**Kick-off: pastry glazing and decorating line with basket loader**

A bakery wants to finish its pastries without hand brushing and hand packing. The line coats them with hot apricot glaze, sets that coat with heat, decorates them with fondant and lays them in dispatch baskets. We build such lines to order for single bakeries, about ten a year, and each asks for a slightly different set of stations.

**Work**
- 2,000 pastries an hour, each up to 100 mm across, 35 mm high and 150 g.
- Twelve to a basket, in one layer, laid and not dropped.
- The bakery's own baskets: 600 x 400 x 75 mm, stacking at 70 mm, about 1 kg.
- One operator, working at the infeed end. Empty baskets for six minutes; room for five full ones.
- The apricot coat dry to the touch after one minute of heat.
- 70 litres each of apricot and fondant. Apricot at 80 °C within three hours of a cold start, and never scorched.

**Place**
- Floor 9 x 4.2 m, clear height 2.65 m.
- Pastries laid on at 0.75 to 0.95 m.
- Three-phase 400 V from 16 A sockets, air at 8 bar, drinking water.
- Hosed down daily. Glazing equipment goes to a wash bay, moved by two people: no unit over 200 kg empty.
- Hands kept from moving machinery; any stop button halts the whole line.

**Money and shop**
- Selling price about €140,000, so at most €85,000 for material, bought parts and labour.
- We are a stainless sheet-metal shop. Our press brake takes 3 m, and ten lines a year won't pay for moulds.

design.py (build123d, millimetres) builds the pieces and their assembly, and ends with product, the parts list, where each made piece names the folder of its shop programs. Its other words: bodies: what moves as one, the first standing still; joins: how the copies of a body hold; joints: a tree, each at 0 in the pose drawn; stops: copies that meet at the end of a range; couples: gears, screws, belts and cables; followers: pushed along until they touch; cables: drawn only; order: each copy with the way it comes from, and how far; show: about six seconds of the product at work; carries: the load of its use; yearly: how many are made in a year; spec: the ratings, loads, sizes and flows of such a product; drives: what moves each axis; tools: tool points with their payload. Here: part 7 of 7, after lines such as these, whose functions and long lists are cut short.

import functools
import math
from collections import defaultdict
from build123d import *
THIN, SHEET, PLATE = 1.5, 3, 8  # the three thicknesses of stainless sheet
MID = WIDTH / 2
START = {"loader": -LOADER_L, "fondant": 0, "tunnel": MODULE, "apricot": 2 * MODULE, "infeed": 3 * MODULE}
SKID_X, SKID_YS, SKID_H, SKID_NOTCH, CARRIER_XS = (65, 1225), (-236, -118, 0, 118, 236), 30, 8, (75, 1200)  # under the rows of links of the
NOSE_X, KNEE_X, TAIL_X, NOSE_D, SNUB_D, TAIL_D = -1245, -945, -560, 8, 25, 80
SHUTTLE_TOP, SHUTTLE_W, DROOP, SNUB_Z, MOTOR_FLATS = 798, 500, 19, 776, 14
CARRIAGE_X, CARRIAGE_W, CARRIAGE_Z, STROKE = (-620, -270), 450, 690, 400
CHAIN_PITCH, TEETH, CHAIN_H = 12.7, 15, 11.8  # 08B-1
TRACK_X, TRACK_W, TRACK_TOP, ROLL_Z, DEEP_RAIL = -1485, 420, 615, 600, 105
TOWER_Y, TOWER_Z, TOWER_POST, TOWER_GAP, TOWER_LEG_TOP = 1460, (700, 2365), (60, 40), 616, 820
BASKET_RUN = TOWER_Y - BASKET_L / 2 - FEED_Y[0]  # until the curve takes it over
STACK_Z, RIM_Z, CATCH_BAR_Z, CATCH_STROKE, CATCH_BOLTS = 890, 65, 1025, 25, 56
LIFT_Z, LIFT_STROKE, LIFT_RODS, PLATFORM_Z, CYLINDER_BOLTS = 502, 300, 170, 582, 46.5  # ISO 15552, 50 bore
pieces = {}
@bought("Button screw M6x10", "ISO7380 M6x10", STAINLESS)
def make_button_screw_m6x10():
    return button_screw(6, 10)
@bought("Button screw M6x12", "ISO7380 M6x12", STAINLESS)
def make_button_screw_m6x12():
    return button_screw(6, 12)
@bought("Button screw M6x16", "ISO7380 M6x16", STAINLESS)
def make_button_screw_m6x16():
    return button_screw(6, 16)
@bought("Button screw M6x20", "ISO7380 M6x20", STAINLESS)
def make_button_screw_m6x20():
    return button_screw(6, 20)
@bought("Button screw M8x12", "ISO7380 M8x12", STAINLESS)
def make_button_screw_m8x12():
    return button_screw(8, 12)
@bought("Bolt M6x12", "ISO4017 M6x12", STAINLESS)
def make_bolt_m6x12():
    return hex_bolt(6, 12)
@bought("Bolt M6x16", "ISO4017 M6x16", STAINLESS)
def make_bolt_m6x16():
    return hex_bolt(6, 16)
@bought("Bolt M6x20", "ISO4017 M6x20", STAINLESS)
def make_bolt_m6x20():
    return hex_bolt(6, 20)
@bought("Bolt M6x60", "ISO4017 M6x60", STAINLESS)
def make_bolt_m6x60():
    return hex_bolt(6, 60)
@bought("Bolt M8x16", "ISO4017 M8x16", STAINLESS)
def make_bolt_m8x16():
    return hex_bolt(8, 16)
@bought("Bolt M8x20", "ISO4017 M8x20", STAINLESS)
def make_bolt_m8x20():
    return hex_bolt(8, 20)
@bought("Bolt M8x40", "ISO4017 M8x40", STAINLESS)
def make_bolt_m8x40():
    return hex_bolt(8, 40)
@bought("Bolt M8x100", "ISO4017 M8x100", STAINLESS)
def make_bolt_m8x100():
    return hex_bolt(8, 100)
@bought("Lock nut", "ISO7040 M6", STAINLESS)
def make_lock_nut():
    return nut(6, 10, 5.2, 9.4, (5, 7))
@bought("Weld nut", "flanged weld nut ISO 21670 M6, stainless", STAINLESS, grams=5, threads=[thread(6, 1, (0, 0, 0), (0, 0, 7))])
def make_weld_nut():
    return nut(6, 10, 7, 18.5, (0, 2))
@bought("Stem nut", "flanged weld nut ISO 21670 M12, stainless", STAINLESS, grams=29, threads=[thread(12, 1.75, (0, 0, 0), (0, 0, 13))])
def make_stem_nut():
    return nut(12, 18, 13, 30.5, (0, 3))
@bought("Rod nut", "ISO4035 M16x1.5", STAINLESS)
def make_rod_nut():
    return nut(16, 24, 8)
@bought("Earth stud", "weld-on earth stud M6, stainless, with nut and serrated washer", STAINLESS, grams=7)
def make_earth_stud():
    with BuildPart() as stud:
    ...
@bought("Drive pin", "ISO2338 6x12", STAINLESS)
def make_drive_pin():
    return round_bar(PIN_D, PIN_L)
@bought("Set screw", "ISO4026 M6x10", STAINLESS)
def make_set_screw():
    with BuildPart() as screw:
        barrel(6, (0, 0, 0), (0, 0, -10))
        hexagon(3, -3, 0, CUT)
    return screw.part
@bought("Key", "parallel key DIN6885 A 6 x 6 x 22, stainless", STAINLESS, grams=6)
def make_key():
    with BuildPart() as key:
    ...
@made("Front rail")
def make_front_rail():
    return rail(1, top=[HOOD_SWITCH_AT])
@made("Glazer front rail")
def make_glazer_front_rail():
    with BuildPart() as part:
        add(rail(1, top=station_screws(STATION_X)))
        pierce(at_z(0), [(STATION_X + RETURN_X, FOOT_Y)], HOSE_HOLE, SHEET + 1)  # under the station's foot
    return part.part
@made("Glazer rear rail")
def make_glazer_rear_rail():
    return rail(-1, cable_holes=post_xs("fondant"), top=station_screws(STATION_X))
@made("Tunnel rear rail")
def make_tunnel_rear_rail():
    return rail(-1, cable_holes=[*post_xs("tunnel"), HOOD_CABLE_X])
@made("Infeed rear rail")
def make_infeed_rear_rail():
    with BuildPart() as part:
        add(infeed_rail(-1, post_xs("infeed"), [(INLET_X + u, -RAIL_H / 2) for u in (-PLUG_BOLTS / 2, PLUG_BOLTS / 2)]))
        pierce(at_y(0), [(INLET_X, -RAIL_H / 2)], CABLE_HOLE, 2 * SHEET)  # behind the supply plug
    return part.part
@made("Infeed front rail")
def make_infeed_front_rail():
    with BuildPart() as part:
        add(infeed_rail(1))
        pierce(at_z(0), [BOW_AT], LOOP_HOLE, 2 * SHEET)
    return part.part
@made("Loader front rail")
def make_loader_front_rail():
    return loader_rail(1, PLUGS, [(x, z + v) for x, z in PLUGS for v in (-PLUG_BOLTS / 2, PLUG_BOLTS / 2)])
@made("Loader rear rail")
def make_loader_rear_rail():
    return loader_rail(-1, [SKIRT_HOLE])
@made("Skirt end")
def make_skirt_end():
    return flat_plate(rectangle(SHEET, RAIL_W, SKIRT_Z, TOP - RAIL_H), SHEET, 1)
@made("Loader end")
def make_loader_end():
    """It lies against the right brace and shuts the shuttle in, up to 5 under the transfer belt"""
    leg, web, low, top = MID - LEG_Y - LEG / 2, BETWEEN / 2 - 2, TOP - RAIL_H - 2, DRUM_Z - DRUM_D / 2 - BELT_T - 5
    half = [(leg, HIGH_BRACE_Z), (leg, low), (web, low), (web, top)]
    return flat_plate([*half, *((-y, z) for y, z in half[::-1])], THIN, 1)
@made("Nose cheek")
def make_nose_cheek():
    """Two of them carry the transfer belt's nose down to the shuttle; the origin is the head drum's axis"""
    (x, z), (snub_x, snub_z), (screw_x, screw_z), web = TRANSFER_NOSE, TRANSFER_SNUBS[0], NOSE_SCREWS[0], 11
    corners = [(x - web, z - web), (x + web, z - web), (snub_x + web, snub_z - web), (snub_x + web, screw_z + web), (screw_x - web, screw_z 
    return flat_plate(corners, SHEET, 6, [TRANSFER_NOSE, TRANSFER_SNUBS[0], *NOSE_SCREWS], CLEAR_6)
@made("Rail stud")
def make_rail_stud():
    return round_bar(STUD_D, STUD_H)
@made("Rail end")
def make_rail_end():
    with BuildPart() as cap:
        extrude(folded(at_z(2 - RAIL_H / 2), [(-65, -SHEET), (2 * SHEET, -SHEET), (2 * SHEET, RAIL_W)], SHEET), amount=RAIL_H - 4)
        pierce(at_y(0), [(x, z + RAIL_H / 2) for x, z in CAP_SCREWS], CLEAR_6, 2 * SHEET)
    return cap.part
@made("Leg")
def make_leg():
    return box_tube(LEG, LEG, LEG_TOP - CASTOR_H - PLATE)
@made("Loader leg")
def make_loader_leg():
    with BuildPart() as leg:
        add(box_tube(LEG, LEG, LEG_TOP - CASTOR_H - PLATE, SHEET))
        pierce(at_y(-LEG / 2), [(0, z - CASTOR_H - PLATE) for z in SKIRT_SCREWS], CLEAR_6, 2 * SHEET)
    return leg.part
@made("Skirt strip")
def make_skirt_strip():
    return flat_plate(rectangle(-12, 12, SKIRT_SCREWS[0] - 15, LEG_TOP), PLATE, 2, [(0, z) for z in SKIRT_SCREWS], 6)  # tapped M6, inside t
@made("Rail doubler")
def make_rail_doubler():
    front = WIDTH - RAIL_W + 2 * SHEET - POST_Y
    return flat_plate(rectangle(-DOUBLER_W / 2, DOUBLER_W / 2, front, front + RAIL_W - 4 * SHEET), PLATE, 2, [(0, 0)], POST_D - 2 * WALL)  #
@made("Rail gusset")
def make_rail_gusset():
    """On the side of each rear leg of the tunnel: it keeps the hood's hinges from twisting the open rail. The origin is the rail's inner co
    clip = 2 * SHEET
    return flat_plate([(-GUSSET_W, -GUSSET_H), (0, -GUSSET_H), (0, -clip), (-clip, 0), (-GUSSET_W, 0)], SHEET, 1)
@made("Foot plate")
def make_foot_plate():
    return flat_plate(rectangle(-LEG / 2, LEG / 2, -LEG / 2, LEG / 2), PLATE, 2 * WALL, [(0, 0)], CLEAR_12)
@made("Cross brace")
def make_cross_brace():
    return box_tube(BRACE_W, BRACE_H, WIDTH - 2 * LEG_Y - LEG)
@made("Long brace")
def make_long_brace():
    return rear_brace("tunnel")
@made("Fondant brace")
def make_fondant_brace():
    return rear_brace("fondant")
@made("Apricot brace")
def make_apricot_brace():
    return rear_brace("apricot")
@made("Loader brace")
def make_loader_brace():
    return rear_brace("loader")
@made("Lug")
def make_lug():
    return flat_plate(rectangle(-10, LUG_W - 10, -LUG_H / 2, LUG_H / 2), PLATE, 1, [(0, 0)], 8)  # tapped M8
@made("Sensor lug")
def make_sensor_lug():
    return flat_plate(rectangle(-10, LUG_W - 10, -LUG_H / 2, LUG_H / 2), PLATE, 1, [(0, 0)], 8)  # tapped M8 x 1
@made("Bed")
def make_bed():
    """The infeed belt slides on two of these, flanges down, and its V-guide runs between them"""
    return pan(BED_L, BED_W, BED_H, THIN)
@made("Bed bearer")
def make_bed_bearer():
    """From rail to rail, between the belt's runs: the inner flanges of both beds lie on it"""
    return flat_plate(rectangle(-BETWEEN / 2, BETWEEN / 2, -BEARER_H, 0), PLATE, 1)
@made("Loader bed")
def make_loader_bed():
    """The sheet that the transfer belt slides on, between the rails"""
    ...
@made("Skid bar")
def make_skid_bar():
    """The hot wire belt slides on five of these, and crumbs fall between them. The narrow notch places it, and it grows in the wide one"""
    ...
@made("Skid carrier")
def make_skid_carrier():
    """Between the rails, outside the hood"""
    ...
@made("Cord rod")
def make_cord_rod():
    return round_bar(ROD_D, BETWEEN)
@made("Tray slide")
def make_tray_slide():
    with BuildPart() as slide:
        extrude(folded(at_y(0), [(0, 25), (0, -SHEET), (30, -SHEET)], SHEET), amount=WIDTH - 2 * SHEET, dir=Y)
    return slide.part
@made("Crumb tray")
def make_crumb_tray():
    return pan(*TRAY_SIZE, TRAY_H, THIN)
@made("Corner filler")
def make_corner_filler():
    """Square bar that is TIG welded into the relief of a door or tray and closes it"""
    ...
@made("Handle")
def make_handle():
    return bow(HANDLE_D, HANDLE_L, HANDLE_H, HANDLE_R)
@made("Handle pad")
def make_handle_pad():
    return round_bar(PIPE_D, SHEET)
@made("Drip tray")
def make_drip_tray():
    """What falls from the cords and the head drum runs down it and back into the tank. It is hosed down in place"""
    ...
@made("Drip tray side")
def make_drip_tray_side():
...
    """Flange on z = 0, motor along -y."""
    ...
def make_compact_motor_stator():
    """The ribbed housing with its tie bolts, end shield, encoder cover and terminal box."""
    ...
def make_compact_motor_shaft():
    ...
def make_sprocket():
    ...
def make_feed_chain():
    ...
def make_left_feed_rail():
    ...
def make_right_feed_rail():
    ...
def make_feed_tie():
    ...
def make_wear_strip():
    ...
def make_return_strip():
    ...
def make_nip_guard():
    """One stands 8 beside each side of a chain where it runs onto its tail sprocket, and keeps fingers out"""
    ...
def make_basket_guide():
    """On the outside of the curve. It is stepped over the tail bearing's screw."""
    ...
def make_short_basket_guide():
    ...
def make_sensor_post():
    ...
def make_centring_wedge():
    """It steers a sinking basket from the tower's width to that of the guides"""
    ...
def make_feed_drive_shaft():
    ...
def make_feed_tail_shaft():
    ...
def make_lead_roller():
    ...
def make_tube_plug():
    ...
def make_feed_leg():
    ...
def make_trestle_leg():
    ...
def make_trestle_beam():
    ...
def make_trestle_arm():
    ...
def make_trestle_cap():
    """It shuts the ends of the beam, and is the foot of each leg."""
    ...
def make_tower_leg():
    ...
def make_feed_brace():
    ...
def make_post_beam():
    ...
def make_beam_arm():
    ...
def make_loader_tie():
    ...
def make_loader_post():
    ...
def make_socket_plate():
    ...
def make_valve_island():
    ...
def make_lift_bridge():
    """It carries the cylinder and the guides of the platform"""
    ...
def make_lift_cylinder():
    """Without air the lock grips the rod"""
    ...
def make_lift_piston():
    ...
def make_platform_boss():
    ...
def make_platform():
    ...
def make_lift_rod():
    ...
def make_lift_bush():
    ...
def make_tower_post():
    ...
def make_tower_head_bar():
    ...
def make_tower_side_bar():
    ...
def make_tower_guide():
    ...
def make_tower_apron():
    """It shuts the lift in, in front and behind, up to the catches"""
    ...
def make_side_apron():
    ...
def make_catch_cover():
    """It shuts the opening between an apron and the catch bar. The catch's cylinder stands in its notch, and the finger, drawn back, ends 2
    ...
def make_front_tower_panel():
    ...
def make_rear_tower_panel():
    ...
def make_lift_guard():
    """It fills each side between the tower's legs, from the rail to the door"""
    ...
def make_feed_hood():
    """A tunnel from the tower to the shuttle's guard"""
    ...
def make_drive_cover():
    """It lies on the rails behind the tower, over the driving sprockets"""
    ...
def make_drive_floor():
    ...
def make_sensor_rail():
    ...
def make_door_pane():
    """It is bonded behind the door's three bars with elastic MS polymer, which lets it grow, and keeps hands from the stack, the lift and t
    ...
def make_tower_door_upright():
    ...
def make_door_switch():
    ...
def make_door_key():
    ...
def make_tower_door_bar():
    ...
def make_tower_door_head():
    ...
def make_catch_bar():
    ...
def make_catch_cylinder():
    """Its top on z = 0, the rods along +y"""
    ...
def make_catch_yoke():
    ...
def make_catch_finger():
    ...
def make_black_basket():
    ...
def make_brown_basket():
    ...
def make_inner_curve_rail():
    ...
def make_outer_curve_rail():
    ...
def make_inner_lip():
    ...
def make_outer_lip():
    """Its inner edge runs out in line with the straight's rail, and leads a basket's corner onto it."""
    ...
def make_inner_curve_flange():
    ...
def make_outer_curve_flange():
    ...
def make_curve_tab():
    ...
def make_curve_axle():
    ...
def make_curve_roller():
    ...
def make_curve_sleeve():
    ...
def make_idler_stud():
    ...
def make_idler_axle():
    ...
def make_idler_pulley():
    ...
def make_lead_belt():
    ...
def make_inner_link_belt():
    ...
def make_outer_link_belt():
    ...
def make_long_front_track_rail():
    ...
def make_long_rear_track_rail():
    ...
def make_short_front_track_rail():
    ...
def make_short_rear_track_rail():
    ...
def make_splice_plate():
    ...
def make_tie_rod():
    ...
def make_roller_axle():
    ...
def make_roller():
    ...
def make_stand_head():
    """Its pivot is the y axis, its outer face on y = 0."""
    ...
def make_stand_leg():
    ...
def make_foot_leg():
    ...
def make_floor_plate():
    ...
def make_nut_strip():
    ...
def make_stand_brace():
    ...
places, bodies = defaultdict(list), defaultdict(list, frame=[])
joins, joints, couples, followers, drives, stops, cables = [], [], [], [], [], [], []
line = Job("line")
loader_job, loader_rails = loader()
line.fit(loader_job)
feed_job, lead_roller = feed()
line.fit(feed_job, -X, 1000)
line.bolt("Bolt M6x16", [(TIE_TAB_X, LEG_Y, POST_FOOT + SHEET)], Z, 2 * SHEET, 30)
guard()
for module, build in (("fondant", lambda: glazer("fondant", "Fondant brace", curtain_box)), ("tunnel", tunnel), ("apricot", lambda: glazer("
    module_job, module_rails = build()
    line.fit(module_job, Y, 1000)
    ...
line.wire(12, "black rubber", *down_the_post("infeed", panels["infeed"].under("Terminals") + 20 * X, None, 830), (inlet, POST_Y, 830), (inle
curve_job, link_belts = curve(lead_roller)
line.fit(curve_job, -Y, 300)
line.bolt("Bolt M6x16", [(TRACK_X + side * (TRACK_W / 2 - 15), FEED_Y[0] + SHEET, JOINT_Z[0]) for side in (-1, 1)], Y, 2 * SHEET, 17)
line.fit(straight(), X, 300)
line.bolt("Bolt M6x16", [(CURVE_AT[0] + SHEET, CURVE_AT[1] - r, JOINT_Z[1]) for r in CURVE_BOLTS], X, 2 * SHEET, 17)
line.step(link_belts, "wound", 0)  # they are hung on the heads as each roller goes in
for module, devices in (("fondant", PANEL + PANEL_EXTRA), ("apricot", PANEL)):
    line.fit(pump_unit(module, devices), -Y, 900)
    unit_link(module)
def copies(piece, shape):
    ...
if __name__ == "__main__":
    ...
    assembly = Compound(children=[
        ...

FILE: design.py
        *copies("Circuit breaker", make_circuit_breaker()),  # Circuit breaker
        *copies("Temperature controller", make_temperature_controller()),  # Temperature controller
        *copies("Power controller", make_power_controller()),  # Power controller
        *copies("Contactor", make_contactor()),  # Contactor
        *copies("Bath contactor", make_bath_contactor()),  # Bath contactor
        *copies("Limiter", make_limiter()),  # Limiter
        *copies("Sensor", make_sensor()),  # Sensor
        *copies("Bridge leg", make_bridge_leg()),  # Bridge leg
        *copies("Bridge knee", make_bridge_knee()),  # Bridge knee
        *copies("Bridge beam", make_bridge_beam()),  # Bridge beam
        *copies("Station foot", make_station_foot()),  # Station foot
        *copies("Filter pad", make_filter_pad()),  # Filter pad
        *copies("Holding valve", make_holding_valve()),  # Holding valve
        *copies("Spray hood side", make_spray_hood_side()),  # Spray hood side
        *copies("Spray hood", make_spray_hood()),  # Spray hood
        *copies("Spray gun", make_spray_gun()),  # Spray gun
        *copies("Gun hanger", make_gun_hanger()),  # Gun hanger
        *copies("Gun rail", make_gun_rail()),  # Gun rail
        *copies("Cross clamp", make_cross_clamp()),  # Cross clamp
        *copies("Filter head", make_filter_head()),  # Filter head
        *copies("Filter bowl", make_filter_bowl()),  # Filter bowl
        *copies("Filter coupling", make_filter_coupling()),  # Filter coupling
        *copies("Curtain post", make_curtain_post()),  # Curtain post
        *copies("Post cap", make_post_cap()),  # Post cap
        *copies("Curtain arm", make_curtain_arm()),  # Curtain arm
        *copies("Curtain left wall", make_curtain_left_wall()),  # Curtain left wall
        *copies("Curtain right wall", make_curtain_right_wall()),  # Curtain right wall
        *copies("Gate", make_gate()),  # Gate
        *copies("Pipe coupling", make_pipe_coupling()),  # Pipe coupling
        *copies("Curtain end", make_curtain_end()),  # Curtain end
        *copies("Feed pipe", make_feed_pipe()),  # Feed pipe
        *copies("Pipe cap", make_pipe_cap()),  # Pipe cap
        *copies("Curtain plate", make_curtain_plate()),  # Curtain plate
        *copies("Star knob", make_star_knob()),  # Star knob
        *copies("Plate knob", make_plate_knob()),  # Plate knob
        *copies("Hood shell", make_hood_shell()),  # Hood shell
        *copies("Terminal cover", make_terminal_cover()),  # Terminal cover
        *copies("Hood end", make_hood_end()),  # Hood end
        *copies("Hinge doubler", make_hinge_doubler()),  # Hinge doubler
        *copies("Hood liner", make_hood_liner()),  # Hood liner
        *copies("Insulation", make_insulation()),  # Insulation
        *copies("Rear insulation", make_rear_insulation()),  # Rear insulation
        *copies("Insulation pin", make_insulation_pin()),  # Insulation pin
        *copies("Heater hook", make_heater_hook()),  # Heater hook
        *copies("Heater", make_heater()),  # Heater
        *copies("Thermocouple", make_thermocouple()),  # Thermocouple
        *copies("Heater block", make_heater_block()),  # Heater block
        *copies("Hood hinge base", make_hood_hinge_base()),  # Hood hinge base
        *copies("Hood hinge leaf", make_hood_hinge_leaf()),  # Hood hinge leaf
        *copies("Hood switch", make_hood_switch()),  # Hood switch
        *copies("Hood key", make_hood_key()),  # Hood key
        *copies("Apricot cover", make_apricot_cover()),  # Apricot cover
        *copies("Fondant cover", make_fondant_cover()),  # Fondant cover
        *copies("Cover cheek", make_cover_cheek()),  # Cover cheek
        *copies("Unit side", make_unit_side()),  # Unit side
        *copies("Side hatch", make_side_hatch()),  # Side hatch
        *copies("Unit back", make_unit_back()),  # Unit back
        *copies("Hatch", make_hatch()),  # Hatch
        *copies("Unit base", make_unit_base()),  # Unit base
        *copies("Fan", make_fan()),  # Fan
        *copies("Fan screw", make_fan_screw()),  # Fan screw
        *copies("Fan nut", make_fan_nut()),  # Fan nut
        *copies("Switch plate", make_switch_plate()),  # Switch plate
        *copies("Switch cabinet", make_switch_cabinet()),  # Switch cabinet
        *copies("Cabinet lid", make_cabinet_lid()),  # Cabinet lid
        *copies("Tank", make_tank()),  # Tank
        *copies("Tank end", make_tank_end()),  # Tank end
        *copies("Tank back", make_tank_back()),  # Tank back
        *copies("Tank ledge", make_tank_ledge()),  # Tank ledge
        *copies("Tank outlet", make_tank_outlet()),  # Tank outlet
        *copies("Tank cock", make_tank_cock()),  # Tank cock
        *copies("Strainer", make_strainer()),  # Strainer
        *copies("Pump", make_pump()),  # Pump
        *copies("Bath shell", make_bath_shell()),  # Bath shell
        *copies("Bath front", make_bath_front()),  # Bath front
        *copies("Bath rear", make_bath_rear()),  # Bath rear
        *copies("Heater pad", make_heater_pad()),  # Heater pad
        *copies("Product tube", make_product_tube()),  # Product tube
        *copies("Coil elbow", make_coil_elbow()),  # Coil elbow
        *copies("Return bend", make_return_bend()),  # Return bend
        *copies("Bath heater", make_bath_heater()),  # Bath heater
        *copies("Relief valve", make_relief_valve()),  # Relief valve
        *copies("Level switch", make_level_switch()),  # Level switch
        *copies("Bath cock", make_bath_cock()),  # Bath cock
        *copies("Bath probe", make_bath_probe()),  # Bath probe
        *copies("Air unit", make_air_unit()),  # Air unit
        *copies("Dosing valve", make_dosing_valve()),  # Dosing valve
        *copies("Air outlet", make_air_outlet()),  # Air outlet
        *copies("Blanking plug", make_blanking_plug()),  # Blanking plug
        *copies("Outlet elbow", make_outlet_elbow()),  # Outlet elbow
        *copies("Return port", make_return_port()),  # Return port
        *copies("Dust cap", make_dust_cap()),  # Dust cap
        *copies("Keypad", make_keypad()),  # Keypad
        *copies("Display", make_display()),  # Display
        *copies("Air switch", make_air_switch()),  # Air switch
        *copies("Pressure gauge", make_pressure_gauge()),  # Pressure gauge
        *copies("Panel board", make_panel_board()),  # Panel board
        *copies("Standoff", make_standoff()),  # Standoff
        *copies("Board screw", make_board_screw()),  # Board screw
        *copies("Guard side", make_guard_side()),  # Guard side
        *copies("Guard edge", make_guard_edge()),  # Guard edge
        *copies("Guard top", make_guard_top()),  # Guard top
        *copies("Guard cover", make_guard_cover()),  # Guard cover
        *copies("Guard mouth", make_guard_mouth()),  # Guard mouth
        *copies("Guard spacer", make_guard_spacer()),  # Guard spacer
        *copies("Plug", make_plug()),  # Plug
        *copies("Hybrid plug", make_hybrid_plug()),  # Hybrid plug
        *copies("Shuttle cheek", make_shuttle_cheek()),  # Shuttle cheek
        *copies("Shuttle bed", make_shuttle_bed()),  # Shuttle bed
        *copies("Nose bar", make_nose_bar()),  # Nose bar
        *copies("Cam plate", make_cam_plate()),  # Cam plate
        *copies("Cam stud", make_cam_stud()),  # Cam stud
        *copies("Cam roller", make_cam_roller()),  # Cam roller
        *copies("Cam nut", make_cam_nut()),  # Cam nut
        *copies("Pivot bush", make_pivot_bush()),  # Pivot bush
        *copies("Pivot screw", make_pivot_screw()),  # Pivot screw
        *copies("Cable trough", make_cable_trough()),  # Cable trough
        *copies("Chain end", make_chain_end()),  # Chain end
        *copies("Chain riser", make_chain_riser()),  # Chain riser
        *copies("Carriage plate", make_carriage_plate()),  # Carriage plate
        *copies("Shuttle cylinder", make_shuttle_cylinder()),  # Shuttle cylinder
        *copies("Shuttle slider", make_shuttle_slider()),  # Shuttle slider
        *copies("Shuttle driver", make_shuttle_driver()),  # Shuttle driver
        *copies("Guide bush", make_guide_bush()),  # Guide bush
        *copies("Guide bar", make_guide_bar()),  # Guide bar
        *copies("Shuttle tray", make_shuttle_tray()),  # Shuttle tray
        *copies("Nose axle", make_nose_axle()),  # Nose axle
        *copies("Nose roller", make_nose_roller()),  # Nose roller
        *copies("Snub axle", make_snub_axle()),  # Snub axle
        *copies("Snub roller", make_snub_roller()),  # Snub roller
        *copies("Drum motor stator", make_drum_motor_stator()),  # Drum motor stator
        *copies("Drum motor shell", make_drum_motor_shell()),  # Drum motor shell
        *copies("Shuttle belt", make_shuttle_belt()),  # Shuttle belt
        *copies("Compact motor", make_compact_motor()),  # Compact motor
        *copies("Compact motor stator", make_compact_motor_stator()),  # Compact motor stator
        *copies("Compact motor shaft", make_compact_motor_shaft()),  # Compact motor shaft
        *copies("Sprocket", make_sprocket()),  # Sprocket
        *copies("Feed chain", make_feed_chain()),  # Feed chain
        *copies("Left feed rail", make_left_feed_rail()),  # Left feed rail
        *copies("Right feed rail", make_right_feed_rail()),  # Right feed rail
        *copies("Feed tie", make_feed_tie()),  # Feed tie
        *copies("Wear strip", make_wear_strip()),  # Wear strip
        *copies("Return strip", make_return_strip()),  # Return strip
        *copies("Nip guard", make_nip_guard()),  # Nip guard
        *copies("Basket guide", make_basket_guide()),  # Basket guide
        *copies("Short basket guide", make_short_basket_guide()),  # Short basket guide
        *copies("Sensor post", make_sensor_post()),  # Sensor post
        *copies("Centring wedge", make_centring_wedge()),  # Centring wedge
        *copies("Feed drive shaft", make_feed_drive_shaft()),  # Feed drive shaft
        *copies("Feed tail shaft", make_feed_tail_shaft()),  # Feed tail shaft
        *copies("Lead roller", make_lead_roller()),  # Lead roller
        *copies("Tube plug", make_tube_plug()),  # Tube plug
        *copies("Feed leg", make_feed_leg()),  # Feed leg
        *copies("Trestle leg", make_trestle_leg()),  # Trestle leg
        *copies("Trestle beam", make_trestle_beam()),  # Trestle beam
        *copies("Trestle arm", make_trestle_arm()),  # Trestle arm
        *copies("Trestle cap", make_trestle_cap()),  # Trestle cap
        *copies("Tower leg", make_tower_leg()),  # Tower leg
        *copies("Feed brace", make_feed_brace()),  # Feed brace
        *copies("Post beam", make_post_beam()),  # Post beam
        *copies("Beam arm", make_beam_arm()),  # Beam arm
        *copies("Loader tie", make_loader_tie()),  # Loader tie
        *copies("Loader post", make_loader_post()),  # Loader post
        *copies("Socket plate", make_socket_plate()),  # Socket plate
        *copies("Valve island", make_valve_island()),  # Valve island
        *copies("Lift bridge", make_lift_bridge()),  # Lift bridge
        *copies("Lift cylinder", make_lift_cylinder()),  # Lift cylinder
        *copies("Lift piston", make_lift_piston()),  # Lift piston
        *copies("Platform boss", make_platform_boss()),  # Platform boss
        *copies("Platform", make_platform()),  # Platform
        *copies("Lift rod", make_lift_rod()),  # Lift rod
        *copies("Lift bush", make_lift_bush()),  # Lift bush
        *copies("Tower post", make_tower_post()),  # Tower post
        *copies("Tower head bar", make_tower_head_bar()),  # Tower head bar
        *copies("Tower side bar", make_tower_side_bar()),  # Tower side bar
        *copies("Tower guide", make_tower_guide()),  # Tower guide
        *copies("Tower apron", make_tower_apron()),  # Tower apron
        *copies("Side apron", make_side_apron()),  # Side apron
        *copies("Catch cover", make_catch_cover()),  # Catch cover
        *copies("Front tower panel", make_front_tower_panel()),  # Front tower panel
        *copies("Rear tower panel", make_rear_tower_panel()),  # Rear tower panel
        *copies("Lift guard", make_lift_guard()),  # Lift guard
        *copies("Feed hood", make_feed_hood()),  # Feed hood
        *copies("Drive cover", make_drive_cover()),  # Drive cover
        *copies("Drive floor", make_drive_floor()),  # Drive floor
        *copies("Sensor rail", make_sensor_rail()),  # Sensor rail
        *copies("Door pane", make_door_pane()),  # Door pane
        *copies("Tower door upright", make_tower_door_upright()),  # Tower door upright
        *copies("Door switch", make_door_switch()),  # Door switch
        *copies("Door key", make_door_key()),  # Door key
        *copies("Tower door bar", make_tower_door_bar()),  # Tower door bar
        *copies("Tower door head", make_tower_door_head()),  # Tower door head
        *copies("Catch bar", make_catch_bar()),  # Catch bar
        *copies("Catch cylinder", make_catch_cylinder()),  # Catch cylinder
        *copies("Catch yoke", make_catch_yoke()),  # Catch yoke
        *copies("Catch finger", make_catch_finger()),  # Catch finger
        *copies("Black basket", make_black_basket()),  # Black basket
        *copies("Brown basket", make_brown_basket()),  # Brown basket
        *copies("Inner curve rail", make_inner_curve_rail()),  # Inner curve rail
        *copies("Outer curve rail", make_outer_curve_rail()),  # Outer curve rail
        *copies("Inner lip", make_inner_lip()),  # Inner lip
        *copies("Outer lip", make_outer_lip()),  # Outer lip
        *copies("Inner curve flange", make_inner_curve_flange()),  # Inner curve flange
        *copies("Outer curve flange", make_outer_curve_flange()),  # Outer curve flange
        *copies("Curve tab", make_curve_tab()),  # Curve tab
        *copies("Curve axle", make_curve_axle()),  # Curve axle
        *copies("Curve roller", make_curve_roller()),  # Curve roller
        *copies("Curve sleeve", make_curve_sleeve()),  # Curve sleeve
        *copies("Idler stud", make_idler_stud()),  # Idler stud
        *copies("Idler axle", make_idler_axle()),  # Idler axle
        *copies("Idler pulley", make_idler_pulley()),  # Idler pulley
        *copies("Lead belt", make_lead_belt()),  # Lead belt
        *copies("Inner link belt", make_inner_link_belt()),  # Inner link belt
        *copies("Outer link belt", make_outer_link_belt()),  # Outer link belt
        *copies("Long front track rail", make_long_front_track_rail()),  # Long front track rail
        *copies("Long rear track rail", make_long_rear_track_rail()),  # Long rear track rail
        *copies("Short front track rail", make_short_front_track_rail()),  # Short front track rail
        *copies("Short rear track rail", make_short_rear_track_rail()),  # Short rear track rail
        *copies("Splice plate", make_splice_plate()),  # Splice plate
        *copies("Tie rod", make_tie_rod()),  # Tie rod
        *copies("Roller axle", make_roller_axle()),  # Roller axle
        *copies("Roller", make_roller()),  # Roller
        *copies("Stand head", make_stand_head()),  # Stand head
        *copies("Stand leg", make_stand_leg()),  # Stand leg
        *copies("Foot leg", make_foot_leg()),  # Foot leg
        *copies("Floor plate", make_floor_plate()),  # Floor plate
        *copies("Nut strip", make_nut_strip()),  # Nut strip
        *copies("Stand brace", make_stand_brace()),  # Stand brace
    ])

BELTS = [f"{module} belt" for module in START]


LAY = 300  # the shuttle's belt pays out as fast as the shuttle draws back, until the nose has come so far and the last row has left it
LAID = LAY * 360 / (math.pi * TAIL_D)


def running(seconds, laid=0, **moves):
    return {**{belt: 200 * seconds for belt in BELTS}, "shuttle belt": 130 * min(seconds, 2) + laid, "curve": 500 * seconds, **{name.replace("_", " "): value for name, value in moves.items()}}


def fed(mm):
    return {"basket": mm, "basket_feed": mm * 360 / (TEETH * CHAIN_PITCH)}

# Supply rails. Each cable is drawn as one strand and holds all its cores, earth among them
#   400 V three-phase 16 A (14 A drawn) enters by the plug on the infeed's rear rail and runs from box to box in the rear rails, with a plug at each joint. In each box: terminals, main switch, breaker, loads.
#   The loader's box takes it by the right plug (8 power and 24 signal poles) and conduit, and hands it on to the two sockets on its posts. Earth terminals bond each box by its welded mounting rail; doors, hood and pump covers have a stud and a wire of their own.
#   24 V 2.5 A comes from a supply in each box, for controllers, safety relay, buttons, lamp, sensors and valves.
#   Each pump unit has its own 400 V 16 A, air at 8 bar and drinking water, at its back; the apricot unit's air outlet opens the spray guns. The loader has its own air unit, set to 6 bar.
# Loads
#   Belt motors 0.12 kW 0.5 A: the inverter (1.2 A) in their module's box, by a cable of 8 down the post. Each inverter takes run and speed from its logic controller, by RS-485.
#   Transfer and drum motor: two inverters in the loader's box, by the left conduit and plug; the drum motor's cable runs in the energy chain and through its shaft.
#   Feed and curve motor: two more inverters there, by cables out of the posts. Encoder pairs run in the motors' cables.
#   Row sensor, the air unit's vent valve, and the shuttle's encoder and reed switches: the loader's logic controller, by the right conduit. The shuttle's belt follows that encoder; baskets move only while the shuttle is back.
#   Basket and store sensors, door switch, and the reed switches of lift and catches: the valve island, and by its cable the controller's extension, which also drives its six valves.
#   Tunnel heaters 3 x 2 kW in delta, 8.7 A, and bath heaters 9 kW 13 A: breaker, contactor (18 A), then a solid-state relay (20 A) for the tunnel and a second contactor (25 A) for a bath. The temperature controller works that from one probe.
#     The limiter has a probe of its own and drops the contactor. The set temperature comes by RS-485: from the touch panel for the tunnel, from keypad and panel board for a bath.
#   A pump unit's fan, 3 W: straight from its 24 V supply, so it runs while the main switch is on.
#   Dosing and filling valve, and the level switch, without which a bath isn't heated: the unit's logic controller.
#   Stop buttons, store door and hood switch: two channels through each box's safety relay, chained in the box-to-box cable and by a plugged cable to each pump unit's own safety relay.
#     They take the inverters' torque off, drop all three heaters' contactors, vent both pumps, shut the guns, and vent the island, whereupon the rod lock holds the lift and the catches spring shut.
#     That cable also tells a pump unit whether its belt runs: the guns spray only then.
product = {
    "name": "Pastry glazing and decorating line with basket loader",
    "yearly": 10,
    "pieces": pieces,
    "bodies": bodies,
    "joins": joins,
    "joints": joints,
    "couples": couples,
    "followers": followers,
    "stops": stops,
    "drives": drives,
    "tools": [{"on": "Shuttle bed-1", "at": [KNEE_X, MID, SHUTTLE_TOP], "payload_kg": 6}, {"on": "Platform-1", "at": [TRACK_X, TOWER_Y, PLATFORM_Z + PLATE], "payload_kg": 25}],
    "carries": [{"on": ["Shelf-1"], "newtons": 100}, {"on": ["Bed-1", "Bed-2"], "newtons": 130}, {"on": [f"Skid bar-{k + 1}" for k in range(len(SKID_YS))], "newtons": 130}, {"on": ["Tank-1"], "newtons": 1100}],
    "cables": cables,
    "order": line.steps,
    "show": [
        {"move": running(2, **fed(TOWER_Y - MID)), "seconds": 2, "steady": True},
        {"move": running(3, shuttle=STROKE, lift=LIFT_STROKE), "seconds": 1, "steady": True},
        {"move": running(3.3, front_catch=CATCH_STROKE, rear_catch=CATCH_STROKE), "seconds": 0.3, "steady": True},
        {"move": running(4.3, LAID, shuttle=STROKE - LAY, lift=LIFT_STROKE - 40), "seconds": 1, "steady": True},
        {"move": running(4.6, LAID, shuttle=0, front_catch=0, rear_catch=0), "seconds": 0.3, "steady": True},
        {"move": running(6.5, LAID, lift=0, **fed(BASKET_RUN)), "seconds": 1.9, "steady": True},
    ],
    "spec": {"grams": 1225000, "volts": 400},
}
